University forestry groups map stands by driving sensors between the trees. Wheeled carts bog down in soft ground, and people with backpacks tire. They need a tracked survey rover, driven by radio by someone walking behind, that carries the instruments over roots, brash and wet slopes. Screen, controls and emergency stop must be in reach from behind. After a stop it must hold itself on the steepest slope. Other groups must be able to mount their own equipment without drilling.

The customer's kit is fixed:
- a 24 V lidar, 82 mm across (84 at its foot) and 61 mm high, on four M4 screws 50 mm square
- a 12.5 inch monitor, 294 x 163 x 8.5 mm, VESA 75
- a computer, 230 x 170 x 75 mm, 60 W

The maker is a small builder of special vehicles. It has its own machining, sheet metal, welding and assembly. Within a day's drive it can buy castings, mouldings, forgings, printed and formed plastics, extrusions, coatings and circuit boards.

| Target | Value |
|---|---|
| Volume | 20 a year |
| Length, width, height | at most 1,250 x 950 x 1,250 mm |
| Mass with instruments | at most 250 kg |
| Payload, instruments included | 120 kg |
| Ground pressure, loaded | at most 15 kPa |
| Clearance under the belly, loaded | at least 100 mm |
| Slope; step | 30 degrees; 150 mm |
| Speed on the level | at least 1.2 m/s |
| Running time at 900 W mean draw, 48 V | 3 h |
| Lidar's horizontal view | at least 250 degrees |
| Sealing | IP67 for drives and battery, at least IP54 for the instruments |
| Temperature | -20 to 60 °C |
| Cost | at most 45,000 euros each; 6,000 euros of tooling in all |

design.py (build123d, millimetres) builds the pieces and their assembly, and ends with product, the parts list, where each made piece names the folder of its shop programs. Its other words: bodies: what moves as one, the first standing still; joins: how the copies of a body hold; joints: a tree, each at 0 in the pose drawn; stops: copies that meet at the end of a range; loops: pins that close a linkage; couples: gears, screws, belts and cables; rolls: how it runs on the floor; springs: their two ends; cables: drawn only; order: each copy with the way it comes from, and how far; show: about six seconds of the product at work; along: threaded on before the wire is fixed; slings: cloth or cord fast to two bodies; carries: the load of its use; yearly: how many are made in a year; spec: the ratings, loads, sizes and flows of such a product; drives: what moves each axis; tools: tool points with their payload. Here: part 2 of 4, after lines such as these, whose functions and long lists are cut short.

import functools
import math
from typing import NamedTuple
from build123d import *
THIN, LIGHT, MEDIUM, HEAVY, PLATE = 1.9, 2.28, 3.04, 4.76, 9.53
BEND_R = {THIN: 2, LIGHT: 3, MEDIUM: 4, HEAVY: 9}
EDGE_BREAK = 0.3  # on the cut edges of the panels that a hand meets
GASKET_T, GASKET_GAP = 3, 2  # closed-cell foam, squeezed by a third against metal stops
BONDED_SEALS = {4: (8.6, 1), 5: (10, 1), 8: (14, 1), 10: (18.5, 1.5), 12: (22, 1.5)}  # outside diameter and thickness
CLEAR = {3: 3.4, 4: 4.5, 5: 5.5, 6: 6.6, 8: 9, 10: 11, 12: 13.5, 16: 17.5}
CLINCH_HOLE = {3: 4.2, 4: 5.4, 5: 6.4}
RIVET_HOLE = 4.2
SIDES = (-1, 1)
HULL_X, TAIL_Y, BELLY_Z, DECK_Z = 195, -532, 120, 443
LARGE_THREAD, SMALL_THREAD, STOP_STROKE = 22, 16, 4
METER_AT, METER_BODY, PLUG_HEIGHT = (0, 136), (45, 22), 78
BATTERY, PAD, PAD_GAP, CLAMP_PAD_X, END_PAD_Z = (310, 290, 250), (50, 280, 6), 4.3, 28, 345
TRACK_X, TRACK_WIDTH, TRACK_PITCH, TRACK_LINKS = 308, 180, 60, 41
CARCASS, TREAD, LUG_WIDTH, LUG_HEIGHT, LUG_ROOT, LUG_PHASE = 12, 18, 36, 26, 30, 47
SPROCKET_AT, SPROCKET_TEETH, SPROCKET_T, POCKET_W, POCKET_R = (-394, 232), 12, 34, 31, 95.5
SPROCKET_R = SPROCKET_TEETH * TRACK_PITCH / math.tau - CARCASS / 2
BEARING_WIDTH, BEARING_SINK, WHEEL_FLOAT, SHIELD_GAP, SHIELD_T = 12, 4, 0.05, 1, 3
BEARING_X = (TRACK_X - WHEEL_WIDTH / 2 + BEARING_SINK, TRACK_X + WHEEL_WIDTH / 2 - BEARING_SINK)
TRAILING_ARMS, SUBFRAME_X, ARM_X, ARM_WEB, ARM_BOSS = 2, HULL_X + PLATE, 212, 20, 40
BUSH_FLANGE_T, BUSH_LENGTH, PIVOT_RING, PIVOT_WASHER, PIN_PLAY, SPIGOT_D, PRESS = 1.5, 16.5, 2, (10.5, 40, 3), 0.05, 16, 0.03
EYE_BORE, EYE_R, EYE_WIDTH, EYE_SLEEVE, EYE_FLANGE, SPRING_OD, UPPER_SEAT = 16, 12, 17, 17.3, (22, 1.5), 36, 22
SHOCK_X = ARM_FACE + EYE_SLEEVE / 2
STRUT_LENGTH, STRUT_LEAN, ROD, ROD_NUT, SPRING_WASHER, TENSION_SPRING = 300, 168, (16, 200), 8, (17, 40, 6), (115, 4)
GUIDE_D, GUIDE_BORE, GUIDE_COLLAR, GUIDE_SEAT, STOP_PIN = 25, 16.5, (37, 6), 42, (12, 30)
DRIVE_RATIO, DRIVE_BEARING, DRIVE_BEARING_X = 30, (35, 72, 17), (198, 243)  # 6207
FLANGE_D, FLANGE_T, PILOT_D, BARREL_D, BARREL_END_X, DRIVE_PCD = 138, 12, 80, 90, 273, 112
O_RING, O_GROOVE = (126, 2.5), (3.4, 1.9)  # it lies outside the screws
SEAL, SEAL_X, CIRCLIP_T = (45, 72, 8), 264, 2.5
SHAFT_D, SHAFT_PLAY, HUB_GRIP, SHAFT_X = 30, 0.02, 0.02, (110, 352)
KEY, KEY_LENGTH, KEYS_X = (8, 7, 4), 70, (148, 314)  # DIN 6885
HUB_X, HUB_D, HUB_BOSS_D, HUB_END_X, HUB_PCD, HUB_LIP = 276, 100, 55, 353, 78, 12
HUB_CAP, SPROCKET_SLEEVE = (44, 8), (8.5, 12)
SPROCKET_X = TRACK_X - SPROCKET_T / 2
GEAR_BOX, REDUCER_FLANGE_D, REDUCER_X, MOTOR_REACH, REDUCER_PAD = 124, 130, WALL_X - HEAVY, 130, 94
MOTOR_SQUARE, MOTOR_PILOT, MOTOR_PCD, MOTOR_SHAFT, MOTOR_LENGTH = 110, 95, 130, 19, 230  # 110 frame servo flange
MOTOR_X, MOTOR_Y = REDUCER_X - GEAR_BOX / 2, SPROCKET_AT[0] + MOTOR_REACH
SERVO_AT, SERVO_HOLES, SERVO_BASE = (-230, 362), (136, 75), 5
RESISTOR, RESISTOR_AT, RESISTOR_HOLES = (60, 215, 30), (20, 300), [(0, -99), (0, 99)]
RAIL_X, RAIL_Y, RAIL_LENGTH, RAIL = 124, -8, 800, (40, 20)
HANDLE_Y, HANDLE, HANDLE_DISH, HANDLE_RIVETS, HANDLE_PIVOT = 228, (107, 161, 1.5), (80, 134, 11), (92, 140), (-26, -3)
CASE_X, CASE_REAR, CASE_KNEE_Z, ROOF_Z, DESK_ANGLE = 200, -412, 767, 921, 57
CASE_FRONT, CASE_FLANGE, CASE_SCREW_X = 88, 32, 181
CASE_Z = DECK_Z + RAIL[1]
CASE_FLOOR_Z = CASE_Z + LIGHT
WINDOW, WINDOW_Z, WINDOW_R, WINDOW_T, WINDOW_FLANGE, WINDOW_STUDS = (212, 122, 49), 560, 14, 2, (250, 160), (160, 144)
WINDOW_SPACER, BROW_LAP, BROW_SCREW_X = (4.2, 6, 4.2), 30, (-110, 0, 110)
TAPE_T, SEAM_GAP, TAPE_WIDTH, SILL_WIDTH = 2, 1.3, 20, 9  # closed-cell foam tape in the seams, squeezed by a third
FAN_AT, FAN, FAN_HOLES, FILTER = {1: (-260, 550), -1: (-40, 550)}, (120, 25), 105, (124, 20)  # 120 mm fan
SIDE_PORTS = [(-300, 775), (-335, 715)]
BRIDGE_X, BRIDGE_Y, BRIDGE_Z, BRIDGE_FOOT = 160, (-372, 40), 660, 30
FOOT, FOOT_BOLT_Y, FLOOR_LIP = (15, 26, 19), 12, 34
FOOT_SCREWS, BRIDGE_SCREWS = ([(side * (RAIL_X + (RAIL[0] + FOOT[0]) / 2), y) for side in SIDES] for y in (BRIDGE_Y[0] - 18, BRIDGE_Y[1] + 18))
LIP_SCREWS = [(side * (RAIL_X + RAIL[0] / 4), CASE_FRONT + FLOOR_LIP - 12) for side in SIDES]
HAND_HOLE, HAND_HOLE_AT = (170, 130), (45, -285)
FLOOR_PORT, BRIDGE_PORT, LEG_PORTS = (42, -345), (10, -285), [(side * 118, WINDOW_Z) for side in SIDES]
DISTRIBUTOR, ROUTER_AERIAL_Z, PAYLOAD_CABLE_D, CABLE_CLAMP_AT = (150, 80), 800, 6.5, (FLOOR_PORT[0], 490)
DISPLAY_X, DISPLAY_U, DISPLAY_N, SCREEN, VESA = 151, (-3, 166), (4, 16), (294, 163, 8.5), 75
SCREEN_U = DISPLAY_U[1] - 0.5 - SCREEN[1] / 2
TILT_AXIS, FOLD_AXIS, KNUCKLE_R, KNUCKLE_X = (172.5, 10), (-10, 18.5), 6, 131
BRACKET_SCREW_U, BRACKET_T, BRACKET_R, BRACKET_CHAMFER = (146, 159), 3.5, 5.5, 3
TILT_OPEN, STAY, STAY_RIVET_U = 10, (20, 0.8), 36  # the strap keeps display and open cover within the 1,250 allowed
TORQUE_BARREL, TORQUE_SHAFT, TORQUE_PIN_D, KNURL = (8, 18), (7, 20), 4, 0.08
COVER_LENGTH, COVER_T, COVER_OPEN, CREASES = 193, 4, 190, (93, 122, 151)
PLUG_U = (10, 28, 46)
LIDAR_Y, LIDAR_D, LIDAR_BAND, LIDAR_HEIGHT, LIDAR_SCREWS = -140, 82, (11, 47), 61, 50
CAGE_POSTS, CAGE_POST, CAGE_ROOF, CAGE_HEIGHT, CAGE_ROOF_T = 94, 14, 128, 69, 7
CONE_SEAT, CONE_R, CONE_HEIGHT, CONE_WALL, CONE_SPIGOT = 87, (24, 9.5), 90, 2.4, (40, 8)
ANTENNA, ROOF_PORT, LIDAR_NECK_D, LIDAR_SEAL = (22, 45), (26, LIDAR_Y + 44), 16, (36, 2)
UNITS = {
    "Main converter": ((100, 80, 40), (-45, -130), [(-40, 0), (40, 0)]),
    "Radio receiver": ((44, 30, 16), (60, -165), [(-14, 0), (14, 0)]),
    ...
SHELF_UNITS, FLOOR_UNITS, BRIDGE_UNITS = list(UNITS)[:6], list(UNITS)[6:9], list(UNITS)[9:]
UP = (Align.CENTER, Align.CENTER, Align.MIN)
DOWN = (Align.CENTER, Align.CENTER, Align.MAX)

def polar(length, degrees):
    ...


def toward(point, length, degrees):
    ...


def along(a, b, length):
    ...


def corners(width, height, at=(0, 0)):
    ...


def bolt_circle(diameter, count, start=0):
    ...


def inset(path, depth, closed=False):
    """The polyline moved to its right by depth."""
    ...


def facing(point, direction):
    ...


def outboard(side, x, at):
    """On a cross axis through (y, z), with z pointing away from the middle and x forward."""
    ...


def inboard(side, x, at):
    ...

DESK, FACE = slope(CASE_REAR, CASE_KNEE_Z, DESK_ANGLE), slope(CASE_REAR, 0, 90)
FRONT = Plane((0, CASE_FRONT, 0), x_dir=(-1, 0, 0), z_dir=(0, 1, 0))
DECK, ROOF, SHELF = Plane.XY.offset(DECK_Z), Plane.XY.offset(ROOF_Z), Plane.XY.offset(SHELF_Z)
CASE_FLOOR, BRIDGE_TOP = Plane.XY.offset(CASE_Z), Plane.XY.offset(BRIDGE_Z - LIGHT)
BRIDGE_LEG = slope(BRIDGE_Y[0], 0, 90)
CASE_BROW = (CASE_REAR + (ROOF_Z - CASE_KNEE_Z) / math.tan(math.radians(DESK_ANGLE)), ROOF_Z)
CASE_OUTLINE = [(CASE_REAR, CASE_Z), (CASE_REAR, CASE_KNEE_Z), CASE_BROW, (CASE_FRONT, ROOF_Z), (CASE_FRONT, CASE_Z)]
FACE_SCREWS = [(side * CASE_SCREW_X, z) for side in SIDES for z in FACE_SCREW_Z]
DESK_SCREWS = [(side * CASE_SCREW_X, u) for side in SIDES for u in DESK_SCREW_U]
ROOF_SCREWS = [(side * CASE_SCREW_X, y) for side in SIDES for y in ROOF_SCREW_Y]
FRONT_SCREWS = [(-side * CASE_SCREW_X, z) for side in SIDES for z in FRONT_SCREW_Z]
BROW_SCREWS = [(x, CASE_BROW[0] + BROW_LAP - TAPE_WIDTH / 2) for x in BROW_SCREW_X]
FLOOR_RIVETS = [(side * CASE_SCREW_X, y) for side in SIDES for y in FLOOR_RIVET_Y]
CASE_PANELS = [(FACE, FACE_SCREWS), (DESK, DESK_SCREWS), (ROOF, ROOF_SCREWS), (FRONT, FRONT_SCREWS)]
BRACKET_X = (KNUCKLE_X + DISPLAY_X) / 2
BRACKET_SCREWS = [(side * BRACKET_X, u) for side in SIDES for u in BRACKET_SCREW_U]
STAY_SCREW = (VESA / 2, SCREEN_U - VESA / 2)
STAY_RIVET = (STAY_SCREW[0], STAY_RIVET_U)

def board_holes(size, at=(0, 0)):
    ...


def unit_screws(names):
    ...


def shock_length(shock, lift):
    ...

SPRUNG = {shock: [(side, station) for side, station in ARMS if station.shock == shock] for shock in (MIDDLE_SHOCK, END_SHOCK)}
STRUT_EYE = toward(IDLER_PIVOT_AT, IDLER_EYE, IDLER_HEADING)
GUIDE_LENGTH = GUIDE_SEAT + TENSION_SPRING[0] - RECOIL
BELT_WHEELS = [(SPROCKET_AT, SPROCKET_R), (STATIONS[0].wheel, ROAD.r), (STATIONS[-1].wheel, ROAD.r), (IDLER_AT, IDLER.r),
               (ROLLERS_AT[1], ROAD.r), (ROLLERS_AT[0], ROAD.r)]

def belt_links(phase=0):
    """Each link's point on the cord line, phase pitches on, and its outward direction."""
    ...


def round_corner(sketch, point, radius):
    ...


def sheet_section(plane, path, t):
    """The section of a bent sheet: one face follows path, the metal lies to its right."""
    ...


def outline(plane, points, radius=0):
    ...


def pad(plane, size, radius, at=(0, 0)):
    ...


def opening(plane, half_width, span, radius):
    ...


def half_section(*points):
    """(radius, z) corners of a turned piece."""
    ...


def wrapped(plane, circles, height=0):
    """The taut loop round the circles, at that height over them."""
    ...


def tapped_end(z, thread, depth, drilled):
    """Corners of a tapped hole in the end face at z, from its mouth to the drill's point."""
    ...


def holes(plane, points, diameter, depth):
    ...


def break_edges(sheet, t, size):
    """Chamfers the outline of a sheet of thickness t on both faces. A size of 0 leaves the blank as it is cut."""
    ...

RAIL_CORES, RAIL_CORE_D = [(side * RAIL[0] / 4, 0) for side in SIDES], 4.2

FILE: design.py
def make_spring_guide():
    """Slides, greased, on the tension rod. Its eye is at the origin, and its mouth is the idler's back stop."""
    r, bore, rim, back = GUIDE_D / 2, GUIDE_BORE / 2, GUIDE_COLLAR[0] / 2, GUIDE_SEAT - GUIDE_COLLAR[1]
    with BuildPart() as part:
        revolve(half_section((0, -r), (r - 3, -r), (r, 3 - r), (r, back), (rim, back), (rim, GUIDE_SEAT), (r, GUIDE_SEAT), (r, GUIDE_LENGTH - 1),
                             (r - 1, GUIDE_LENGTH), (bore, GUIDE_LENGTH), (bore, GUIDE_SEAT - 2), (0, GUIDE_SEAT - 2 - bore * math.tan(math.radians(31)))), Axis.Z)
        with Locations((0, 0, back)), GridLocations(EYE_WIDTH + GUIDE_D, 0, 2, 1):
            Box(GUIDE_D, GUIDE_D, back + r, align=DOWN, mode=Mode.SUBTRACT)
        holes(Plane.YZ, [(0, 0)], EYE_BORE, EYE_WIDTH)
    return part.part


# ---------------------------------------------------------------- final drive (z is the distance from the rover's middle)

CIRCLIP_X = DRIVE_BEARING_X[1] + DRIVE_BEARING[2]


def make_bearing_housing():
    bore, flange, barrel, pilot = DRIVE_BEARING[1] / 2, FLANGE_D / 2, BARREL_D / 2, PILOT_D / 2 - 0.02
    back, face = REDUCER_X - 6, HULL_X + FLANGE_T
    with BuildPart() as part:
        revolve(half_section((31, back), (pilot - 1, back), (pilot, back + 1), (pilot, HULL_X), (flange, HULL_X), (flange, face - 1), (flange - 1, face),
                             (barrel + 2, face), (barrel, face + 2), (barrel, BARREL_END_X - 1), (barrel - 1, BARREL_END_X), (bore + 0.7, BARREL_END_X),
                             (bore, BARREL_END_X - 1.5), (bore, CIRCLIP_X + 2.65), (bore + 1.5, CIRCLIP_X + 2.65), (bore + 1.5, CIRCLIP_X), (bore, CIRCLIP_X),
                             (bore, DRIVE_BEARING_X[0]), (31, DRIVE_BEARING_X[0])), Axis.Z)
        with BuildSketch(Plane.XY.offset(HULL_X)):
            Circle(sum(O_RING) / 2 + O_GROOVE[0] / 2)
            Circle(sum(O_RING) / 2 - O_GROOVE[0] / 2, mode=Mode.SUBTRACT)
        extrude(amount=O_GROOVE[1], mode=Mode.SUBTRACT)
        holes(Plane.XY.offset(HULL_X), bolt_circle(DRIVE_PCD, 6), CLEAR[8], 2 * FLANGE_T)
    return part.part


SHAFT_THREAD = (DRIVE_BEARING_X[0] - 11, DRIVE_BEARING_X[0] + 0.5)  # M35 x 1.5 for a KM7 locknut


def key_outline(x, middle):
    with BuildSketch(Plane((x, 0, middle), x_dir=(0, 0, 1), z_dir=(1, 0, 0))) as shape:
        SlotOverall(KEY_LENGTH, KEY[0])
    return shape.sketch


def make_output_shaft():
    r, hub, seat, land = (SHAFT_D - SHAFT_PLAY) / 2, (SHAFT_D + HUB_GRIP) / 2, DRIVE_BEARING[0] / 2 + 0.005, SEAL[0] / 2
    (start, end), (first, last) = SHAFT_X, SHAFT_THREAD
    with BuildPart() as part:
        revolve(half_section((0, start), (r - 1, start), (r, start + 1), (r, first), (16.4, first), (17.5, first + 1.1), (17.5, last), (16.3, last),
                             (16.3, last + 3), (seat, last + 3), (seat, CIRCLIP_X), (land, CIRCLIP_X), (land, HUB_X - 2), (land - 1, HUB_X), (hub, HUB_X),
                             (hub, end - 1), (hub - 1, end), *tapped_end(end, 12, 24, 31)), Axis.Z)
        for middle in KEYS_X:
            extrude(key_outline(SHAFT_D / 2 - KEY[2], middle), KEY[1], mode=Mode.SUBTRACT)
    return part.part


def make_drive_spacer(bore, outside):
    """Lies between the rings of the two output bearings."""
    start, end = DRIVE_BEARING_X[0] + DRIVE_BEARING[2], DRIVE_BEARING_X[1]
    with BuildPart() as part:
        revolve(half_section((bore / 2, start), (outside / 2, start), (outside / 2, end), (bore / 2, end)), Axis.Z)
    return part.part


def make_shaft_spacer():
    return make_drive_spacer(DRIVE_BEARING[0] + 0.2, 44)


def make_housing_spacer():
    return make_drive_spacer(64, DRIVE_BEARING[1] - 0.2)


def make_hub_cap():
    (rim, t), bore = (HUB_CAP[0] / 2, HUB_CAP[1]), CLEAR[12] / 2
    with BuildPart() as part:
        revolve(half_section((bore, 0), (rim, 0), (rim, t - 2), (rim - 2, t), (bore, t)), Axis.Z)
    return part.part


KEYWAY_TOP = SHAFT_D / 2 + 3.3


def make_sprocket_hub():
    """It is shrunk onto the shaft, and keyed. Its lip reaches back over the bearing housing and keeps mud off the seal."""
    bore, rim, boss, lip = SHAFT_D / 2, HUB_D / 2, HUB_BOSS_D / 2, BARREL_D / 2 + 1.5
    with BuildPart() as part:
        revolve(half_section((bore, HUB_X + 1), (bore + 1, HUB_X), (lip, HUB_X), (lip, HUB_X - HUB_LIP), (rim - 1, HUB_X - HUB_LIP), (rim, HUB_X - HUB_LIP + 1),
                             (rim, SPROCKET_X), (boss, SPROCKET_X), (boss, HUB_END_X - 1), (boss - 1, HUB_END_X), (bore, HUB_END_X)), Axis.Z)
        with Locations((0, 0, HUB_X)):
            Box(KEYWAY_TOP, KEY[0], HUB_END_X - HUB_X, align=(Align.MIN, Align.CENTER, Align.MIN), mode=Mode.SUBTRACT)
        holes(Plane.XY.offset(SPROCKET_X), bolt_circle(HUB_PCD, 6, 30), 8, SPROCKET_X - HUB_X)
    return part.part


def sprocket_outline():
    with BuildSketch() as shape:
        Circle(SPROCKET_R)
        with PolarLocations(POCKET_R + POCKET_W, SPROCKET_TEETH):
            SlotCenterToCenter(2 * POCKET_W, POCKET_W, mode=Mode.SUBTRACT)
        fillet([v for v in shape.vertices() if math.hypot(v.X, v.Y) > SPROCKET_R - 0.01], 3)
    return shape.sketch


def make_sprocket():
    with BuildPart() as part:
        extrude(sprocket_outline(), SPROCKET_T)
        Hole(HUB_BOSS_D / 2 + 0.1)
        holes(Plane.XY, bolt_circle(HUB_PCD, 6, 30), SPROCKET_SLEEVE[1] + 0.2, 2 * SPROCKET_T)
    return part.part


def make_sprocket_sleeve():
    """The screws clamp these, not the plastic, and they carry the torque."""
    with BuildPart() as part:
        Cylinder(SPROCKET_SLEEVE[1] / 2, SPROCKET_T, align=UP)
        Hole(SPROCKET_SLEEVE[0] / 2)
    return part.part


def make_sprocket_ring():
    with BuildPart() as part:
        Cylinder(HUB_D / 2, MEDIUM, align=UP)
        Hole(HUB_BOSS_D / 2 + 0.5)
        holes(Plane.XY, bolt_circle(HUB_PCD, 6, 30), CLEAR[8], 2 * MEDIUM)
    return part.part


# ---------------------------------------------------------------- instrument housing

FAN_PORT_D, LARGE_PORT_D, SMALL_PORT_D, BRIDGE_PORT_D = 112, 18, 10, 40
LAP_DROP = LIGHT + SEAM_GAP
FACE_PATH = [*CASE_OUTLINE[:2], along(CASE_BROW, CASE_OUTLINE[1], LAP_DROP / math.sin(math.radians(DESK_ANGLE))), (CASE_BROW[0] + BROW_LAP, ROOF_Z - LAP_DROP)]
ROOF_PATH = [*CASE_OUTLINE[2:4], (CASE_FRONT, CASE_FLOOR_Z + SEAM_GAP)]


def make_housing_side(side):
    """A tray: the wall with a flange along each of its five edges, which the other panels lie on."""
    # Seam sealer fills the reliefs between the flanges, and the floor is riveted on wet with it
    knee, wall = BEND_R[LIGHT] + LIGHT, Plane.YZ.offset(side * CASE_X)
    rim = inset([(y, z - SEAM_GAP * (z == CASE_Z)) for y, z in CASE_OUTLINE], LAP_DROP + knee, closed=True)
    (y, z), lap_y, lap_z = rim[2], CASE_BROW[0] + BROW_LAP, ROOF_Z - LAP_DROP - LIGHT - 0.3
    with BuildPart() as part:
        extrude(outline(wall, [*rim[:3], (y, lap_z), (lap_y, lap_z), (lap_y, z), *rim[3:]]), LIGHT, dir=(-side, 0, 0))
        for a, b in zip([*rim[:2], (lap_y, z), *rim[3:]], rim[1:] + rim[:1]):
            start, run = Vector(side * CASE_X, *along(a, b, LIGHT)), Vector(0, b[0] - a[0], b[1] - a[1]).normalized()
            across = Plane(start, x_dir=(0, -run.Z, run.Y), z_dir=run * side)
            extrude(sheet_section(across, [(-knee, 0), (knee, 0), (knee, -CASE_FLANGE)], LIGHT), math.dist(a, b) - 2 * LIGHT, dir=run)
        for plane, screws in CASE_PANELS:
            holes(plane, screws, CLINCH_HOLE[4], 3 * LIGHT)
        holes(CASE_FLOOR, FLOOR_RIVETS, RIVET_HOLE, 3 * LIGHT)
        holes(wall, [FAN_AT[side]], FAN_PORT_D, 2 * LIGHT)
        holes(wall, corners(FAN_HOLES, FAN_HOLES, FAN_AT[side]), CLEAR[4], 2 * LIGHT)
        if side > 0:
            holes(wall, SIDE_PORTS[:1], LARGE_PORT_D, 2 * LIGHT)
            holes(wall, SIDE_PORTS[1:], SMALL_PORT_D, 2 * LIGHT)
    return part.part


def make_left_wall():
    return make_housing_side(-1)


def make_right_wall():
    return make_housing_side(1)


def make_housing_floor(edge=EDGE_BREAK):
    """Its lip stands out in front, where it is screwed down to the rails from above."""
    with BuildPart() as part:
        extrude(opening(Plane.XY, CASE_X, (CASE_REAR + LAP_DROP, CASE_FRONT + FLOOR_LIP), 2), LIGHT)
        break_edges(part, LIGHT, edge)
        holes(Plane.XY, FLOOR_RIVETS, RIVET_HOLE, 2 * LIGHT)
        holes(Plane.XY, FOOT_SCREWS + LIP_SCREWS, CLEAR[5] + 0.5, 2 * LIGHT)
        holes(Plane.XY, BRIDGE_SCREWS, CLINCH_HOLE[5], 2 * LIGHT)
        holes(Plane.XY, unit_screws(FLOOR_UNITS), CLEAR[4], 2 * LIGHT)
        holes(Plane.XY, [FLOOR_PORT], LARGE_PORT_D, 2 * LIGHT)
    return part.part


def make_housing_foot():
    """Hangs under the floor, and is bolted to the side of a deck rail from outside."""
    with BuildPart() as part:
        extrude(pad(Plane.XY, FOOT, 2, (0, -FOOT_BOLT_Y / 2)), -FOOT[2])
        holes(Plane.XY, [(0, 0)], 5, FOOT[2])
        holes(Plane.YZ, [(-FOOT_BOLT_Y, -RAIL[1] / 2)], CLEAR[5], FOOT[0])
    return part.part


def make_housing_face(edge=EDGE_BREAK):
    """Its top edge lies under the roof, and is screwed up against a sealing tape."""
    with BuildPart() as part:
        extrude(sheet_section(Plane.YZ, FACE_PATH, LIGHT), CASE_X, both=True)
        break_edges(part, LIGHT, edge)
        extrude(pad(FACE, (WINDOW[0] + 3, WINDOW[1] + 3), WINDOW_R + 1.5, (0, WINDOW_Z)), -LIGHT, mode=Mode.SUBTRACT)
        holes(FACE, corners(*WINDOW_STUDS, (0, WINDOW_Z)), 4, 2 * LIGHT)
        holes(FACE, FACE_SCREWS, CLEAR[4] + 0.5, 2 * LIGHT)
        holes(DESK, DESK_SCREWS, CLEAR[4] + 0.5, 2 * LIGHT)
        holes(DESK, BRACKET_SCREWS, CLINCH_HOLE[3], 2 * LIGHT)
        holes(DESK, [STAY_RIVET], RIVET_HOLE, 2 * LIGHT)
        holes(ROOF, BROW_SCREWS, CLINCH_HOLE[4], 3 * LIGHT)
    return part.part


def make_housing_roof(edge=EDGE_BREAK):
    with BuildPart() as part:
        extrude(sheet_section(Plane.YZ, ROOF_PATH, LIGHT), CASE_X, both=True)
        break_edges(part, LIGHT, edge)
        holes(ROOF, ROOF_SCREWS + BROW_SCREWS, CLEAR[4] + 0.5, 2 * LIGHT)
        holes(FRONT, FRONT_SCREWS, CLEAR[4] + 0.5, 2 * LIGHT)
        holes(ROOF, corners(LIDAR_SCREWS, LIDAR_SCREWS, (0, LIDAR_Y)) + corners(CAGE_POSTS, CAGE_POSTS, (0, LIDAR_Y)), CLEAR[4], 2 * LIGHT)
        holes(ROOF, [(0, LIDAR_Y)], 22, 2 * LIGHT)
        holes(ROOF, [ROOF_PORT], SMALL_PORT_D, 2 * LIGHT)
        holes(FRONT, [(0, ROUTER_AERIAL_Z)], SMALL_THREAD + 0.3, 2 * LIGHT)
    return part.part


def make_lidar_seal():
    """Stuck under the roof, it hugs the neck of the lidar's socket."""
    with BuildPart() as part:
        Cylinder(LIDAR_SEAL[0] / 2, LIDAR_SEAL[1], align=UP)
        Hole(LIDAR_NECK_D / 2 - 0.4)
    return part.part


def make_bridge():
    """Spans the computer: a shelf on top, the fans' air tunnel below, and a hand hole over the sockets and the converters."""
    (rear, front), foot = BRIDGE_Y, CASE_FLOOR_Z + LIGHT
    path = [(rear - BRIDGE_FOOT, foot), (rear, foot), (rear, BRIDGE_Z), (front, BRIDGE_Z), (front, foot), (front + BRIDGE_FOOT, foot)]
    with BuildPart() as part:
        extrude(sheet_section(Plane.YZ, path, LIGHT), BRIDGE_X, both=True)
        holes(CASE_FLOOR, FOOT_SCREWS + BRIDGE_SCREWS, CLEAR[5] + 0.5, 3 * LIGHT)
        holes(BRIDGE_TOP, unit_screws(BRIDGE_UNITS), CLEAR[4], 2 * LIGHT)
        extrude(pad(BRIDGE_TOP, HAND_HOLE, 20, HAND_HOLE_AT), LIGHT, mode=Mode.SUBTRACT)
        holes(BRIDGE_LEG, LEG_PORTS, BRIDGE_PORT_D, 2 * LIGHT)
        holes(BRIDGE_LEG, [CABLE_CLAMP_AT], CLEAR[4], 2 * LIGHT)
        holes(BRIDGE_LEG, board_holes(DISTRIBUTOR, (0, WINDOW_Z)), CLINCH_HOLE[3], 2 * LIGHT)
    return part.part


def window_dome(shrink):
    """The window's bulge from z = 0, made smaller all round by shrink."""
    with BuildPart() as dome:
        extrude(pad(Plane.XY, (WINDOW[0] - 2 * shrink, WINDOW[1] - 2 * shrink), WINDOW_R - shrink), WINDOW[2] - shrink, taper=3)
        fillet(dome.faces().sort_by(Axis.Z)[-1].edges(), 7 - shrink)
    return dome.part


def make_window():
    with BuildPart() as part:
        extrude(pad(Plane.XY, WINDOW_FLANGE, 0.5), -WINDOW_T)
        add(window_dome(0))
        add(window_dome(WINDOW_T), mode=Mode.SUBTRACT)
        extrude(pad(Plane.XY, (WINDOW[0] - 2 * WINDOW_T, WINDOW[1] - 2 * WINDOW_T), WINDOW_R - WINDOW_T), -WINDOW_T, mode=Mode.SUBTRACT)
        holes(Plane.XY, corners(*WINDOW_STUDS), WINDOW_SPACER[1] + 1, 2 * WINDOW_T)
    return part.part


def make_window_spacer():
    """The nut is tightened on it: it sets the gasket's squeeze, and leaves the window free to grow."""
    bore, outside, length = WINDOW_SPACER
    with BuildPart() as part:
        Cylinder(outside / 2, length, align=UP)
        Hole(bore / 2)
    return part.part


def make_window_gasket():
    with BuildPart() as part:
        extrude(pad(Plane.XY, WINDOW_FLANGE, 6), GASKET_T)
        extrude(pad(Plane.XY, (WINDOW[0] + 3, WINDOW[1] + 3), WINDOW_R + 1.5), GASKET_T, mode=Mode.SUBTRACT)
        holes(Plane.XY, corners(*WINDOW_STUDS), WINDOW_SPACER[1] + 0.3, 2 * GASKET_T)
    return part.part


def make_display_shell():
    """Holds the screen; a knuckle along each long edge takes the shafts of the torque inserts."""
    (low, high), (back, front), knuckle = DISPLAY_U, DISPLAY_N, KNUCKLE_X - 0.5
    floor = Plane.XY.offset(front - SCREEN[2])
    with BuildPart() as part:
        extrude(opening(Plane.XY.offset(back), DISPLAY_X, DISPLAY_U, 0.5), front - back)
        with BuildSketch(Plane.YZ):
            with Locations(TILT_AXIS, FOLD_AXIS):
                Circle(KNUCKLE_R)
            Polygon((high, back), (TILT_AXIS[0], back), (TILT_AXIS[0], front), (high, front), align=None)
            Polygon((low, back), (low, front), (FOLD_AXIS[0], front), (FOLD_AXIS[0] - 1, FOLD_AXIS[1] - 5), align=None)
        extrude(amount=knuckle, both=True)
        with Locations((-120, 14), (120, 14)):  # the feet that it lies on
            Cylinder(7, back, align=UP)
        with Locations((STAY_SCREW[0], STAY_SCREW[1] + 10, back)):  # the bed of the stay strap
            Box(STAY[0] + 2, STAY_SCREW[1] + 10, STAY[1], align=(Align.CENTER, Align.MAX, Align.MIN), mode=Mode.SUBTRACT)
        extrude(pad(floor, (SCREEN[0] + 1, SCREEN[1] + 1), 0.6, (0, SCREEN_U)), SCREEN[2], mode=Mode.SUBTRACT)
        extrude(pad(floor, (20, PLUG_U[-1] - PLUG_U[0] + 14), 1, (DISPLAY_X, PLUG_U[1])), SCREEN[2], mode=Mode.SUBTRACT)
        holes(floor, corners(VESA, VESA, (0, SCREEN_U)), CLEAR[4], front)
        for side in SIDES:
            holes(Plane.YZ.offset(side * knuckle), [TILT_AXIS, FOLD_AXIS], TORQUE_SHAFT[0], TORQUE_SHAFT[1] + 4)
    return part.part


def make_display_bracket():
    (u, n), heel = TILT_AXIS, BRACKET_SCREW_U[0] - 7
    with BuildPart() as part:
        with BuildSketch(Plane.YZ) as side:
            Polygon((heel, 0), (u + BRACKET_R, 0), (u + BRACKET_R, n + BRACKET_R), (u - BRACKET_R, n + BRACKET_R), (u - BRACKET_R, BRACKET_T), (heel, BRACKET_T), align=None)
            chamfer(side.vertices().group_by(Axis.Y)[-1], BRACKET_CHAMFER)
            with Locations(TILT_AXIS):
                Circle(TORQUE_BARREL[0] / 2, mode=Mode.SUBTRACT)
        extrude(amount=(DISPLAY_X - KNUCKLE_X) / 2, both=True)
        with Locations(*[(0, at, BRACKET_T) for at in BRACKET_SCREW_U]):
            CounterSinkHole(CLEAR[3] / 2, 3.36, counter_sink_angle=90)
    return part.part


def make_display_cover():
    """Folds about its own x axis; three creases run across it."""
    with BuildPart() as part:
        extrude(opening(Plane.XY, DISPLAY_X, (KNUCKLE_R + 0.5, COVER_LENGTH), 2), COVER_T / 2, both=True)
        for side in SIDES:
            with BuildSketch(Plane.YZ.offset(side * BRACKET_X)):
                Circle(KNUCKLE_R)
                Rectangle(2 * KNUCKLE_R, COVER_T, align=(Align.MIN, Align.CENTER))
                Circle(TORQUE_BARREL[0] / 2, mode=Mode.SUBTRACT)
            extrude(amount=(DISPLAY_X - KNUCKLE_X) / 2, both=True)
        for at in CREASES:
            extrude(outline(Plane.YZ, [(at - 2.5, -COVER_T / 2), (at + 2.5, -COVER_T / 2), (at, 1.5 - COVER_T / 2)]), DISPLAY_X, both=True, mode=Mode.SUBTRACT)
    return part.part


def make_lidar_cage():
    posts, top = corners(CAGE_POSTS, CAGE_POSTS), CAGE_HEIGHT + CAGE_ROOF_T
    with BuildPart() as part:
        for at in posts:
            extrude(pad(Plane.XY, (CAGE_POST, CAGE_POST), 2, at), CAGE_HEIGHT)
        with BuildSketch(Plane.XY.offset(CAGE_HEIGHT)):
            RectangleRounded(CAGE_POSTS + CAGE_POST, CAGE_POSTS + CAGE_POST, 2)
            RectangleRounded(CAGE_POSTS - CAGE_POST, CAGE_POSTS + CAGE_POST - 8, 2, mode=Mode.SUBTRACT)
        extrude(amount=-5)
        extrude(pad(Plane.XY.offset(CAGE_HEIGHT), (CAGE_ROOF, CAGE_ROOF), 8), CAGE_ROOF_T)
        chamfer(part.faces().sort_by(Axis.Z)[-1].edges(), 2)
        with Locations((0, 0, top)):
            Cylinder(CONE_R[0], CONE_SEAT - top, align=UP)
            Cylinder(CONE_SPIGOT[0] / 2, CONE_SEAT + CONE_SPIGOT[1] - top, align=UP)
        holes(Plane.XY.offset(CONE_SEAT + CONE_SPIGOT[1]), [(0, 0)], ANTENNA[0] + 0.4, CONE_SPIGOT[1])
        holes(Plane.XY.offset(CONE_SEAT), [(0, 0)], 14, CONE_SEAT - CAGE_HEIGHT)
        holes(Plane.XY, posts, 5, 11)  # for M4 inserts
    return part.part


def make_cone():
    (base, tip), bore = CONE_R, CONE_SPIGOT[0] / 2 + 0.2
    neck = CONE_HEIGHT - 7
    with BuildPart() as part:
        with BuildSketch(Plane.XZ) as section:
            Polygon((bore, 0), (base, 0), (tip - (base - tip) * 7 / neck, CONE_HEIGHT), (0, CONE_HEIGHT), (0, neck + 2), (tip - CONE_WALL + 1, neck - 6),
                    (bore - 0.2, CONE_SPIGOT[1] + 1.5), (bore, CONE_SPIGOT[1] + 0.5), align=None)
            round_corner(section, (tip, CONE_HEIGHT), 7)
        revolve(axis=Axis.Z)
    return part.part


# ---------------------------------------------------------------- standard parts

HEX_KEY = {4: 3, 5: 4, 8: 6}
ACROSS_FLATS = {4: 7, 10: 16, 12: 18, 16: 24}


def hexagon(z, across_flats):
    with BuildSketch(Plane.XY.offset(z)) as shape:
        RegularPolygon(across_flats / 2, 6, major_radius=False)
    return shape.sketch


def shank(d, length):
    return [(d / 2, 0), (d / 2, 0.12 * d - length), (0.38 * d, -length), (0, -length)]


@functools.cache
def make_cap_screw(d, length):  # ISO 4762
    head = {4: 7, 5: 8.5, 8: 13}[d] / 2
    with BuildPart() as part:
        revolve(half_section((0, d), (head - d / 11, d), (head, 0.9 * d), (head, 0), *shank(d, length)), Axis.Z)
        extrude(hexagon(d, HEX_KEY[d]), -0.55 * d, mode=Mode.SUBTRACT)
    return part.part


@functools.cache
def make_button_screw(d, length):  # ISO 7380
    head, height, key = {3: 5.7, 4: 7.6, 5: 9.5, 10: 17.5}[d] / 2, 0.55 * d, {3: 2, 4: 2.5, 5: 3, 10: 6}[d]
    with BuildPart() as part:
        revolve(half_section((0, height), (0.4 * head, height), (0.7 * head, 0.76 * height), (0.91 * head, 0.4 * height), (head, 0.15 * height), (head, 0),
                             *shank(d, length)), Axis.Z)
        extrude(hexagon(height, key), -0.7 * height, mode=Mode.SUBTRACT)
    return part.part


def make_countersunk_screw(d, length):  # ISO 10642
    with BuildPart() as part:
        revolve(half_section((0, 0), (1.12 * d, 0), (d / 2, -0.62 * d), *shank(d, length)[1:]), Axis.Z)
        extrude(hexagon(0, 2), -1.3, mode=Mode.SUBTRACT)
    return part.part


def make_tapping_screw(d, length):
    with BuildPart() as part:
        revolve(half_section((0, 2.9), (2.25, 2.9), (3.3, 1.7), (3.3, 0), (d / 2, 0), (d / 2, 2.8 - length), (0.35, -length), (0, -length)), Axis.Z)
    return part.part


@functools.cache
def make_hex_bolt(d, length):  # ISO 4017
    with BuildPart() as part:
        extrude(hexagon(0, ACROSS_FLATS[d]), {10: 6.4, 12: 7.5}[d])
        revolve(half_section((0, 0), *shank(d, length)), Axis.Z)
    return part.part


@functools.cache
def make_lock_nut(d):  # ISO 7040
    body, height = {4: (3.2, 5), 12: (10.8, 14.4), 16: (14.8, 19.6)}[d]
    with BuildPart() as part:
        extrude(hexagon(0, ACROSS_FLATS[d]), body)
        with Locations((0, 0, body)):
            Cone(0.47 * ACROSS_FLATS[d], 0.4 * ACROSS_FLATS[d], height - body, align=UP)
        Hole(d / 2)
    return part.part


def make_cap_nut():  # DIN 1587 M12
    with BuildPart() as part:
        Cylinder(8.55, 24, align=UP)
        fillet(part.faces().sort_by(Axis.Z)[-1].edges(), 8.3)
        extrude(hexagon(0, ACROSS_FLATS[12]), 9.6)
        Hole(6, 14.4)
    return part.part


def make_stop_pin():  # ISO 2338
    with BuildPart() as part:
        Cylinder(STOP_PIN[0] / 2, STOP_PIN[1], align=UP)
        chamfer(part.edges().filter_by(GeomType.CIRCLE), 1)
    return part.part


@functools.cache
def make_ring(bore, outside, height):
    with BuildPart() as part:
        Cylinder(outside / 2, height, align=UP)
        Hole(bore / 2)
    return part.part


def make_bonded_seal(d):
    return make_ring(d + 0.2, *BONDED_SEALS[d])


@functools.cache
def make_thin_nut(thread, across_flats, height=4):
    with BuildPart() as part:
        extrude(hexagon(0, across_flats), height)
        Hole(thread / 2)
    return part.part


@functools.cache
def make_clinch_nut(d):
    body, height = {3: (6.3, 1.5), 4: (7.9, 2), 5: (8.7, 2)}[d]
    with BuildPart() as part:
        Cylinder(body / 2, height, align=UP)
        Cylinder(CLINCH_HOLE[d] / 2, 0.9, align=DOWN)
        Hole(d / 2)
    return part.part


@functools.cache
def make_stud(d, length):
    with BuildPart() as part:
        revolve(half_section((0, 0), *[(r, -z) for r, z in shank(d, length)]), Axis.Z)
    return part.part


@functools.cache
def make_rivet(grip):
    head = [(3.5, 0), (2.9, 1.3), (1.6, 2.15), (0, 2.4)]
    with BuildPart() as part:
        revolve(half_section(*head[::-1], (2, 0), (2, -grip), *[(r, -grip - z) for r, z in head]), Axis.Z)
    return part.part


def make_insert():
    with BuildPart() as part:
        Cylinder(2.5, 8, align=DOWN)
        Hole(2)
    return part.part


@functools.cache
def make_slot_nut():
    """M5, for a 6 mm slot whose mouth is at z = 0."""
    with BuildPart() as part:
        extrude(outline(Plane.XZ, [(-2.9, -0.8), (2.9, -0.8), (2.9, -1.8), (5, -1.8), (5, -3.4), (3, -5.4), (-3, -5.4), (-5, -3.4), (-5, -1.8), (-2.9, -1.8)]), 6, both=True)
        Hole(2.5)
    return part.part

def make_rail_cap():
    with BuildPart() as part:
        extrude(pad(Plane.XY, RAIL, 1.5), 3)
        with Locations(*RAIL_CORES):
            Cylinder(RAIL_CORE_D / 2 + 0.04, 7, align=DOWN)
    return part.part


def make_eye_sleeve():
    """The shock's screw clamps it, and the eye turns on it."""
    r, (flange, t) = (EYE_BORE - PIN_PLAY) / 2, EYE_FLANGE
    with BuildPart() as part:
        revolve(half_section((5.1, 0), (r, 0), (r, EYE_SLEEVE), (flange / 2, EYE_SLEEVE), (flange / 2, EYE_SLEEVE + t), (5.1, EYE_SLEEVE + t)), Axis.Z)
    return part.part


def make_flanged_bush(pivot):
    with BuildPart() as part:
        Cylinder(pivot.flange / 2, BUSH_FLANGE_T, align=UP)
        Cylinder(pivot.outside / 2, BUSH_LENGTH - BUSH_FLANGE_T, align=DOWN)
        Hole(pivot.bore / 2)
    return part.part


def make_key():  # DIN 6885 A
    with BuildPart() as part:
        extrude(key_outline(SHAFT_D / 2 - KEY[2], 0), KEY[1])
    return part.part


def make_shaft_locknut():  # KM7
    with BuildPart() as part:
        revolve(half_section((17.5, 0), (22, 0), (26, 2), (26, 8), (17.5, 8)), Axis.Z)
        with PolarLocations(26, 4):
            Box(4, 5, 8, align=UP, mode=Mode.SUBTRACT)
    return part.part


def make_circlip():  # DIN 472
    with BuildPart() as part:
        Cylinder(DRIVE_BEARING[1] / 2 + 1.5, CIRCLIP_T, align=UP)
        Hole(DRIVE_BEARING[1] / 2 - 4)
        with Locations((DRIVE_BEARING[1] / 2, 0)):
            Box(20, 16, 2 * CIRCLIP_T, mode=Mode.SUBTRACT)
    return part.part


def make_shaft_seal():
    bore, outside, width = SEAL[0] / 2, SEAL[1] / 2, SEAL[2]
    with BuildPart() as part:
        revolve(half_section((outside, 0), (outside, width), (bore, width), (bore, width - 1), (bore + 1.5, width - 2.5), (bore, 2), (bore + 1, 0.5), (bore + 3, 0.5),
                             (bore + 3.5, width - 2), (outside - 2, width - 2), (outside - 2, 0)), Axis.Z)
    return part.part


def make_o_ring(bore, cord):
    with BuildPart() as part:
        Torus((bore + cord) / 2, cord / 2)
    return part.part


@functools.cache
def make_grommet(hole, *bores):
    """Sits in a housing sheet that lies below z = 0. Each bore is a diameter and a place."""
    r, lip = hole / 2, hole / 2 + 1.4
    with BuildPart() as part:
        revolve(half_section((0, 2), (lip - 1, 2), (lip, 0), (r, 0), (r, -LIGHT), (lip, -LIGHT), (lip - 1, -LIGHT - 2), (0, -LIGHT - 2)), Axis.Z)
        for d, at in bores:
            holes(Plane.XY, [at], d, 2 * LIGHT + 2)
    return part.part


def make_panel_tape(path, panels):
    """Sealing tape, stuck inside a panel where that lies on a wall's flange, and punched for the screws."""
    front, back = inset(path, LIGHT), inset(path, LIGHT + TAPE_T)
    with BuildPart() as part:
        with BuildSketch(Plane.YZ) as section:
            Polygon(*front, *back[::-1], align=None)
            round_corner(section, front[1], BEND_R[LIGHT])
            round_corner(section, back[1], BEND_R[LIGHT] - TAPE_T)
        extrude(amount=TAPE_WIDTH / 2, both=True)
        for plane, screws in panels:
            holes(plane, [(0, at) for x, at in screws if x > 0], CLEAR[4], 2 * LIGHT)
    return part.part


def make_face_tape():
    return make_panel_tape([along(*FACE_PATH[:2], SILL_WIDTH), FACE_PATH[1], along(FACE_PATH[2], FACE_PATH[1], 4)], CASE_PANELS[:2])


def make_roof_tape():
    return make_panel_tape([along(*ROOF_PATH[:2], BROW_LAP), ROOF_PATH[1], (CASE_FRONT, CASE_FLOOR_Z + TAPE_T)], CASE_PANELS[2:])


def make_cross_tape(width, screws_x=()):
    """Sealing tape across the housing."""
    with BuildPart() as part:
        Box(2 * CASE_X, width, TAPE_T, align=UP)
        for x in screws_x:
            holes(Plane.XY, [(x, 0)], CLEAR[4], TAPE_T)
    return part.part


# ---------------------------------------------------------------- bought units


def make_track_link():
    """What stands on one pitch of the belt, about the cord line: z is outward, y along the belt."""
    skin, half = CARCASS / 2, TRACK_WIDTH / 2
    with BuildPart() as link:
        extrude(outline(Plane.YZ, [(-6, skin - 3), (6, skin - 3), (3, skin + TREAD), (-3, skin + TREAD)]), half, both=True)
        extrude(outline(Plane.XZ, [(-half, 0), (half, 0), (half, skin + 8), (half - 12, skin + TREAD), (12 - half, skin + TREAD), (-half, skin + 8)]), 8, both=True,
                mode=Mode.INTERSECT)
        extrude(outline(Plane.YZ, [(-5, skin - 3), (14, skin - 3), (10, skin + TREAD), (-3, skin + TREAD)]), 17, both=True)
        with BuildSketch(Plane.YZ):
            Polygon((-LUG_ROOT / 2, -2), (LUG_ROOT / 2, -2), (LUG_ROOT / 2 - 1.5, -skin - 2), (5, -skin - LUG_HEIGHT), (-5, -skin - LUG_HEIGHT),
                    (1.5 - LUG_ROOT / 2, -skin - 2), align=None)
        extrude(amount=LUG_WIDTH / 2, both=True)
    return link.part


def make_track_cleats():
    with BuildPart() as cleats:
        with BuildSketch(Plane.XY.offset(CARCASS / 2 - 3)):
            for side in SIDES:
                with Locations((side * 58, 0)):
                    Rectangle(34, 8, rotation=side * 48)
        extrude(amount=TREAD - 3)
    return cleats.part


def make_track():
    link, cleats = make_track_link(), make_track_cleats()
    with BuildPart() as part:
        extrude(wrapped(Plane.YZ, BELT_WHEELS, CARCASS), TRACK_WIDTH / 2, both=True)
        extrude(wrapped(Plane.YZ, BELT_WHEELS), TRACK_WIDTH / 2, both=True, mode=Mode.SUBTRACT)
        for shape, phase in ((link, 0), (cleats, 0.5)):
            with Locations(*[Plane((0, *at), x_dir=(1, 0, 0), z_dir=(0, *polar(1, angle))) for at, angle in belt_links(phase)]):
                add(shape)
    return part.part


def shock_eye(r=EYE_R):
    Cylinder(r, EYE_WIDTH, rotation=(0, 90, 0))
    Cylinder(EYE_BORE / 2, EYE_WIDTH, rotation=(0, 90, 0), mode=Mode.SUBTRACT)


def make_shock_body(shock):
    seat, r, mouth = UPPER_SEAT, SPRING_OD / 2, shock.damper
    with BuildPart() as part:
        revolve(half_section((0, -9), (6, -9), (8, 6 - seat), (r, 4 - seat), (r, -seat), (11, -seat), (11, -mouth), (4.05, -mouth),
                             (4.05, 5 - mouth), (8, 5 - mouth), (8, 3 - seat), (0, 3 - seat)), Axis.Z)
        shock_eye()
    return part.part


def make_shock_rod(shock):
    """Its buffer meets the damper at full bump, the rebound pad on its piston at full droop."""
    seat, r, (longest, shortest) = shock.seat, SPRING_OD / 2, (shock_length(shock, lift) for lift in shock.swing)
    buffer, piston = shortest - shock.damper, longest - shock.damper + 5
    with BuildPart() as part:
        revolve(half_section((0, 9), (6, 9), (6, seat - 7), (r, seat - 3), (r, seat), (11, seat), (11, buffer), (4, buffer), (4, piston), (7.95, piston),
                             (7.95, piston + 5), (0, piston + 5)), Axis.Z)
        shock_eye()
    return part.part


def make_spring(length, wire):
    return make_ring(SPRING_OD - 2 * wire, SPRING_OD, length)


def make_shock_spring(shock):
    return make_spring(shock.length - shock.seat - UPPER_SEAT, shock.wire)


def make_tension_rod():  # DIN 444
    d, length = ROD
    with BuildPart() as part:
        revolve(half_section((0, 0), *shank(d, length)), Axis.Z)
        shock_eye(d)
    return part.part


MOTOR_SCREWS = bolt_circle(MOTOR_PCD, 4, 45)
MOTOR_FLANGE_T, MOTOR_SOCKETS = 12, (-140, -215)
REDUCER_INPUT = Plane((MOTOR_REACH, 0, -GEAR_BOX / 2), x_dir=(0, 1, 0), z_dir=(1, 0, 0))


def make_motor():
    """Flange face on z = 0; stator, brake and encoder cover behind it."""
    with BuildPart() as part:
        extrude(pad(Plane.XY, (MOTOR_SQUARE, MOTOR_SQUARE), 8), -MOTOR_FLANGE_T)
        with BuildSketch():
            Rectangle(MOTOR_SQUARE, MOTOR_SQUARE)
            Rectangle(MOTOR_SQUARE + 2, MOTOR_SQUARE + 2, rotation=45, mode=Mode.INTERSECT)
        extrude(amount=-165)
        Cylinder(50, 200, align=DOWN)
        Cylinder(42, MOTOR_LENGTH, align=DOWN)
        Cylinder(MOTOR_PILOT / 2 - 0.02, 3, align=UP)
        for z, size in zip(MOTOR_SOCKETS, (28, 22)):
            with Locations((0, 40, z)):
                Box(size, 42, size, align=(Align.CENTER, Align.MIN, Align.CENTER))
        holes(Plane.XY, MOTOR_SCREWS, CLEAR[8], MOTOR_FLANGE_T)
        revolve(half_section((0, 3), (MOTOR_SHAFT / 2 + 0.05, 3), (MOTOR_SHAFT / 2 + 0.05, -29), (28.5, -29), (28.5, -131), (MOTOR_SHAFT / 2 + 0.05, -131),
                             (MOTOR_SHAFT / 2 + 0.05, -211), (0, -211)), Axis.Z, mode=Mode.SUBTRACT)
    return part.part


def make_motor_rotor():
    r = MOTOR_SHAFT / 2
    with BuildPart() as part:
        revolve(half_section((0, 40), (r - 1, 40), (r, 39), (r, -30), (28, -30), (28, -130), (r, -130), (r, -210), (0, -210)), Axis.Z)
        with Locations((0, 0, 10)):
            Box(6, MOTOR_SHAFT / 2 + 2.5, 25, align=(Align.CENTER, Align.MIN, Align.MIN))
    return part.part


def make_reducer():
    """Output flange on z = 0, motor flange toward +x."""
    middle = -GEAR_BOX / 2
    with BuildPart() as part:
        Cylinder(REDUCER_FLANGE_D / 2, 18, align=DOWN)
        extrude(pad(Plane.XY.offset(-18), (GEAR_BOX, GEAR_BOX), 16), 18 - GEAR_BOX)
        extrude(pad(REDUCER_INPUT, (MOTOR_SQUARE, MOTOR_SQUARE), 8), -16)
        extrude(pad(REDUCER_INPUT, (MOTOR_SQUARE - 6, MOTOR_SQUARE - 6), 40), 40 - MOTOR_REACH)
        with Locations((REDUCER_PAD, 0, middle)):
            Cylinder(11, GEAR_BOX, rotation=(90, 0, 0))
        Hole(PILOT_D / 2, 7.5)
        Hole(22.55)
        with Locations((0, 0, -30)):
            Hole(50.05, 8.05)
        with Locations(REDUCER_INPUT.offset(-60)):
            Hole(30.05, 8.05)
        holes(Plane.XY, bolt_circle(DRIVE_PCD, 6), 8, 16)
        holes(REDUCER_INPUT, [(0, 0)], MOTOR_PILOT, 4)
        holes(REDUCER_INPUT, [(0, 0)], 36.1, MOTOR_REACH)
        holes(REDUCER_INPUT, MOTOR_SCREWS, 8, 16)
        for side in SIDES:
            holes(Plane.XZ.offset(side * GEAR_BOX / 2), [(REDUCER_PAD, middle)], 5, 12)
    return part.part


def make_reducer_output():
    with BuildPart() as part:
        with Locations((0, 0, -8.5)):
            Cylinder(22.5, GEAR_BOX - 8.5, align=DOWN)
        with Locations((0, 0, -30)):  # the bevel wheel, without its teeth
            Cylinder(50, 16)
        with Locations((0, 0, -8.5)):
            CounterSinkHole(SHAFT_D / 2, SHAFT_D / 2 + 1.5, counter_sink_angle=90)
        Box(KEYWAY_TOP, KEY[0], GEAR_BOX, align=(Align.MIN, Align.CENTER, Align.MAX), mode=Mode.SUBTRACT)
    return part.part


def make_reducer_input():
    """In the motor's own coordinates."""
    with BuildPart() as part:
        with Locations((0, 0, 5)):
            Cylinder(18, MOTOR_REACH - 28.5, align=UP)
        with Locations((0, 0, 60)):  # the planetary stage, without its teeth
            Cylinder(30, 16)
        Hole(MOTOR_SHAFT / 2, 42)
        Box(6, MOTOR_SHAFT / 2 + 2.8, 42, align=(Align.CENTER, Align.MIN, Align.MIN), mode=Mode.SUBTRACT)
    return part.part


def make_servo_drive():
    with BuildPart() as part:
        extrude(pad(Plane.XY, (SERVO_HOLES[0] + 14, SERVO_HOLES[1] + 25), 3), SERVO_BASE)
        extrude(pad(Plane.XY, (SERVO_HOLES[0] - 18, SERVO_HOLES[1] + 25), 3), 32)
        with Locations(*[(0, y, 32) for y in (-30, 30)]):
            Box(100, 16, 8, align=UP)
        holes(Plane.XY, corners(*SERVO_HOLES), CLEAR[4], SERVO_BASE)
    return part.part


def make_brake_resistor():
    width, length, height = RESISTOR
    with BuildPart() as part:
        extrude(pad(Plane.XY, RESISTOR, 3), SERVO_BASE)
        Box(width, length - 36, height, align=UP)
        holes(Plane.XY, RESISTOR_HOLES, CLEAR[4], SERVO_BASE)
    return part.part


BATTERY_POLES = [(side * 105, 30 - BATTERY[1] / 2) for side in SIDES]


def make_battery():
    """Each of its two handles bridges a well in the top."""
    top = Plane.XY.offset(BATTERY[2])
    with BuildPart() as part:
        extrude(pad(Plane.XY, BATTERY, 8), BATTERY[2])
        chamfer(part.faces().sort_by(Axis.Z)[0].edges(), 5)
        with Locations(top), Locations(*BATTERY_POLES):
            Box(36, 30, 24, align=UP)
        for x, _ in BATTERY_POLES:
            extrude(pad(Plane.YZ.offset(x), (150, 50), 12, (0, BATTERY[2])), 10, both=True)
            extrude(pad(Plane.YZ.offset(x), (120, 40), 8, (0, BATTERY[2] - 8)), 40, both=True, mode=Mode.SUBTRACT)
    return part.part


def make_unit(name):
    """A boxed unit with tapped holes in its base; converters and the computer have fins."""
    (length, width, height), _, screws = UNITS[name]
    with BuildPart() as part:
        if name == "Contactor":
            extrude(pad(Plane.XY, (length, width), 12), 10)
            Cylinder(length / 2 - 2, height - 14, align=UP)
            with Locations((-14, 0), (14, 0)):
                Cylinder(6, height, align=UP)
        else:
            extrude(pad(Plane.XY, (length, width), 3), height)
        if "converter" in name or name == "Computer":
            with Locations((0, 0, height)), GridLocations(0, 9, 1, int(width / 9) - 1):
                Box(length, 5, height / 5, align=DOWN, mode=Mode.SUBTRACT)
        holes(Plane.XY, screws, 4, 8)
    return part.part


def make_fan():
    with BuildPart() as part:
        extrude(pad(Plane.XY, (FAN[0], FAN[0]), 6), FAN[1])
        Hole(FAN[0] / 2 - 3)
        Cylinder(21, FAN[1], align=UP)
        with PolarLocations(39, 4, 45):
            Box(40, 4, 3, align=UP)
        with Locations((0, 0, 14)), PolarLocations(36, 7):
            Box(36, 26, 1.5, rotation=(35, 0, 0))
        holes(Plane.XY, corners(FAN_HOLES, FAN_HOLES), CLEAR[4], 2 * FAN[1])
    return part.part


FAN_LEAD = 12  # where the lead enters the hood


def make_fan_filter():
    size, depth = FILTER
    with BuildPart() as part:
        extrude(pad(Plane.XY, (size, size), 6), depth)
        chamfer(part.faces().sort_by(Axis.Z)[-1].edges(), 2)
        extrude(pad(Plane.XY, (size - 28, size - 12), 4), depth - 3, mode=Mode.SUBTRACT)
        with GridLocations(0, 12, 1, 9):
            Box(size - 32, 7, depth, align=UP, mode=Mode.SUBTRACT)
        holes(Plane.XY, corners(FAN_HOLES, FAN_HOLES), 4, 12)
        holes(Plane.XZ.offset(-size / 2), [(0, FAN_LEAD)], 4.5, 8)
    return part.part


def make_handle_dish():
    t, (pivot_x, pivot_z) = HANDLE[2], HANDLE_PIVOT
    with BuildPart() as part:
        extrude(pad(Plane.XY, HANDLE, 9), t)
        extrude(pad(Plane.XY, HANDLE_DISH, 10), -HANDLE_DISH[2])
        extrude(pad(Plane.XY.offset(t), (HANDLE_DISH[0] - 3, HANDLE_DISH[1] - 3), 8.5), -HANDLE_DISH[2], mode=Mode.SUBTRACT)
        with Locations((pivot_x, 0, 1 - HANDLE_DISH[2])):
            Box(13, 80, HANDLE_DISH[2] + 3, align=UP)
        holes(Plane.XZ, [HANDLE_PIVOT], 6.2, 41)
        with Locations((pivot_x - 4, 0, pivot_z + 1)):  # the bail rises against this
            Box(4, HANDLE_DISH[1] - 2, 4 - pivot_z, align=(Align.MAX, Align.CENTER, Align.MIN))
        holes(Plane.XY, corners(*HANDLE_RIVETS), RIVET_HOLE, 2 * t)
    return part.part


def make_handle_bail():
    """About its pivot, lying along +x. It is 112 wide inside."""
    with BuildPart() as part:
        Cylinder(3, 119, rotation=(90, 0, 0))
        for way in SIDES:
            extrude(pad(Plane.XZ.offset(way * 59.5), (62, 8), 3.9, (27, 0)), 3.5, both=True)
        with Locations((53, 0, 1.5)):
            Cylinder(6, 115, rotation=(90, 0, 0))
    return part.part


def panel_body(thread, depth):
    """The threaded neck and the body of a panel control, behind z = 0."""
    return [(thread / 2, 0), (thread / 2, -12), (thread / 2 - 1, -12), (thread / 2 - 1, -depth), (0, -depth)]


def make_stop_switch():
    with BuildPart() as part:
        revolve(half_section((0, 2), (5.05, 2), (5.05, 9), (13, 9), (14, 0), *panel_body(LARGE_THREAD, 42)), Axis.Z)
    return part.part


def make_stop_head():
    with BuildPart() as part:
        with BuildSketch(Plane.XZ) as section:
            Polygon((0, 2 + STOP_STROKE), (5, 2 + STOP_STROKE), (5, 9 + STOP_STROKE), (15, 9 + STOP_STROKE), (15, 26), (0, 28), align=None)
            round_corner(section, (15, 26), 5)
        revolve(axis=Axis.Z)
    return part.part


def make_key_switch():
    with BuildPart() as part:
        revolve(half_section((0, 8), (9, 8), (9, 6), (12, 6), (13.5, 0), *panel_body(LARGE_THREAD, 38)), Axis.Z)
        with Locations((0, 0, 8)):
            Box(2, 10, 8, mode=Mode.SUBTRACT)
    return part.part


def make_reset_button():
    with BuildPart() as part:
        revolve(half_section((0, 3), (5.5, 3), (5.5, 1.5), (7, 1.5), (7, 2.5), (9.5, 1.5), (9.5, 0), *panel_body(SMALL_THREAD, 30)), Axis.Z)
    return part.part


def make_aerial():
    with BuildPart() as part:
        revolve(half_section((0, 18), (6, 18), (8, 16), (9, 7), (13.5, 5), (13.5, 0), *panel_body(SMALL_THREAD, 18)), Axis.Z)
    return part.part


def make_charge_socket():
    with BuildPart() as part:
        revolve(half_section((0, 0), *panel_body(LARGE_THREAD, 30)), Axis.Z)
        with BuildSketch() as flange:
            Rectangle(32, 36)
            fillet(flange.vertices().group_by(Axis.Y)[-1], 12)
        extrude(amount=4)
        Cylinder(13, 11, align=UP)
        with Locations((0, -14)):
            Box(12, 8, 9, align=UP)
    return part.part


def make_payload_socket():
    with BuildPart() as part:
        revolve(half_section((0, 18), (9, 18), (9, 8), (13, 8), (15, 3), (15, 0), *panel_body(LARGE_THREAD, 24)), Axis.Z)
    return part.part


def make_payload_plug():
    with BuildPart() as part:
        revolve(half_section((0, 18), (9, 18), (9, 8), (13, 8), (13, 30), (10.5, 32), (10.5, 48), (12, 49), (12, PLUG_HEIGHT + 7), (8, PLUG_HEIGHT + 12),
                             (0, PLUG_HEIGHT + 12)), Axis.Z)
        with Locations(Plane((0, 0, PLUG_HEIGHT), z_dir=(1, 0, 0))):
            Cylinder(9.5, 26, align=UP)
            Cylinder(6, 36, align=UP)
    return part.part


def make_volt_meter():
    with BuildPart() as part:
        extrude(pad(Plane.XY, (52, 28), 1.5), 3)
        extrude(pad(Plane.XY.offset(3), (42, 18), 0.5), -0.6, mode=Mode.SUBTRACT)
        extrude(pad(Plane.XY, METER_BODY, 1), -20)
        for side in SIDES:  # snap arms
            x = side * METER_BODY[0] / 2
            extrude(outline(Plane.XZ, [(x, -THIN), (x + side * 0.8, -THIN), (x, -THIN - 5)]), 4, both=True)
            with Locations((x - side * 2.2, 0, -0.5)):
                Box(2, METER_BODY[1], 17, align=DOWN, mode=Mode.SUBTRACT)
    return part.part


def make_vent():
    with BuildPart() as part:
        extrude(hexagon(0, 17), 6)
        Cylinder(6, 10, align=DOWN)
    return part.part


SCREEN_SOCKET = (8, 3, 6)


def make_screen():
    """Its back lies on z = 0."""
    with BuildPart() as part:
        extrude(pad(Plane.XY, SCREEN, 2), SCREEN[2])
        holes(Plane.XY, corners(VESA, VESA), 4, 6)  # VESA 75
        for u in PLUG_U:
            extrude(pad(Plane.YZ.offset(SCREEN[0] / 2), SCREEN_SOCKET, 1.4, (u - SCREEN_U, SCREEN[2] / 2)), -SCREEN_SOCKET[2], mode=Mode.SUBTRACT)
    return part.part


def make_screen_plug():
    with BuildPart() as part:
        extrude(pad(Plane.XY, (11, 7), 2.5), 28)
        extrude(pad(Plane.XY, (SCREEN_SOCKET[0], SCREEN_SOCKET[1] + PRESS), 1.4), -SCREEN_SOCKET[2])
    return part.part


def make_stay_strap():
    """Lies folded under the display, and comes taut when that is fully raised."""
    (width, t), top = STAY, DISPLAY_N[0] + STAY[1]
    du, dn = STAY_SCREW[1] - TILT_AXIS[0], top - t / 2 - TILT_AXIS[1]
    raised = toward(TILT_AXIS, math.hypot(du, dn), math.degrees(math.atan2(dn, du)) - TILT_OPEN)
    fold = (STAY_RIVET_U + STAY_SCREW[1] + math.pi * (top - t) / 2 - math.dist(raised, (STAY_RIVET_U, t / 2))) / 2
    with BuildPart() as part:
        with BuildSketch(Plane.YZ):
            with Locations((fold, top / 2)):
                Circle(top / 2)
                Circle(top / 2 - t, mode=Mode.SUBTRACT)
                Rectangle(top, top, align=(Align.MIN, Align.CENTER), mode=Mode.SUBTRACT)
            for n, end in ((0, STAY_RIVET_U), (top - t, STAY_SCREW[1])):
                with Locations((fold, n)):
                    Rectangle(end + 7 - fold, t, align=(Align.MIN, Align.MIN))
        extrude(amount=width / 2, both=True)
        holes(Plane.XY, [(0, STAY_RIVET_U)], RIVET_HOLE, t)
        holes(Plane.XY.offset(top), [(0, STAY_SCREW[1])], CLEAR[4], t)
    return part.part


def make_cable_clamp():
    reach = FLOOR_PORT[1] - BRIDGE_Y[0] - LIGHT
    with BuildPart() as part:
        extrude(pad(Plane.XY, (14, 12), 2), reach + 7)
        holes(Plane.XZ, [(0, reach)], PAYLOAD_CABLE_D, 7)
        holes(Plane.XY, [(0, 0)], 4, 8)
    return part.part


def make_torque_barrel():
    """Barrel and shaft are drawn at the mean diameter of their straight knurls, which cut into reamed holes."""
    with BuildPart() as part:
        Cylinder((TORQUE_BARREL[0] + KNURL) / 2, TORQUE_BARREL[1], align=UP)
        Hole(TORQUE_PIN_D / 2 + 0.01, TORQUE_BARREL[1] - 3)  # its first 5 mm grip the shaft
        with Locations((0, 0, 10)):
            Hole(TORQUE_PIN_D / 2 + 0.06, 5)
    return part.part


def make_torque_shaft():
    with BuildPart() as part:
        with Locations((0, 0, -0.5)):
            Cylinder((TORQUE_PIN_D + PRESS) / 2, TORQUE_BARREL[1] - 3.5, align=UP)
            Cylinder((TORQUE_SHAFT[0] + KNURL) / 2, TORQUE_SHAFT[1], align=DOWN)
    return part.part


def make_lidar():
    r, (low, high) = LIDAR_D / 2, LIDAR_BAND
    with BuildPart() as part:
        revolve(half_section((0, -10), (LIDAR_NECK_D / 2, -10), (LIDAR_NECK_D / 2, 0), (r + 1, 0), (r + 1, low - 2), (r, low), (r - 8, low), (r - 8, high), (r, high), (r, LIDAR_HEIGHT - 2),
                             (r - 2, LIDAR_HEIGHT), (0, LIDAR_HEIGHT)), Axis.Z)
        holes(Plane.XY, corners(LIDAR_SCREWS, LIDAR_SCREWS), 4, 8)
    return part.part


def make_antenna():
    with BuildPart() as part:
        Cylinder(ANTENNA[0] / 2, ANTENNA[1], align=UP)
        fillet(part.faces().sort_by(Axis.Z)[-1].edges(), 5)
    return part.part


# ---------------------------------------------------------------- places


def spun(side, x, at, degrees):
    """outboard(), turned from forward toward up."""
    return outboard(side, x, at) * Rot(0, 0, side * degrees)


def sprocket_frame(side):
    return spun(side, 0, SPROCKET_AT, 180 - LUG_PHASE)


def motor_frame(side):
    return facing((side * MOTOR_X, MOTOR_Y, SPROCKET_AT[1]), (0, -1, 0))


def shock_frame(side, station, at):
    return facing((side * SHOCK_X, *at), (0, *polar(1, station.lean)))


def shock_frames(shock, end):
    return [shock_frame(side, station, getattr(station, end)) for side, station in SPRUNG[shock]]


def strut_frames(reach):
    """On both tensioners, so far behind the eye on the idler's arm."""
    return [facing((side * SHOCK_X, *toward(STRUT_EYE, reach, STRUT_LEAN)), (0, *polar(1, STRUT_LEAN))) for side in SIDES]


def boss_ends(pivots):
    return [place for side in SIDES for at in pivots for place in (inboard(side, ARM_X, at), outboard(side, ARM_X + ARM_BOSS, at))]


def bearing_seats(axles):
    return [outboard(side, x, at) for side, at in axles for x in (BEARING_X[0], BEARING_X[1] - BEARING_WIDTH)]
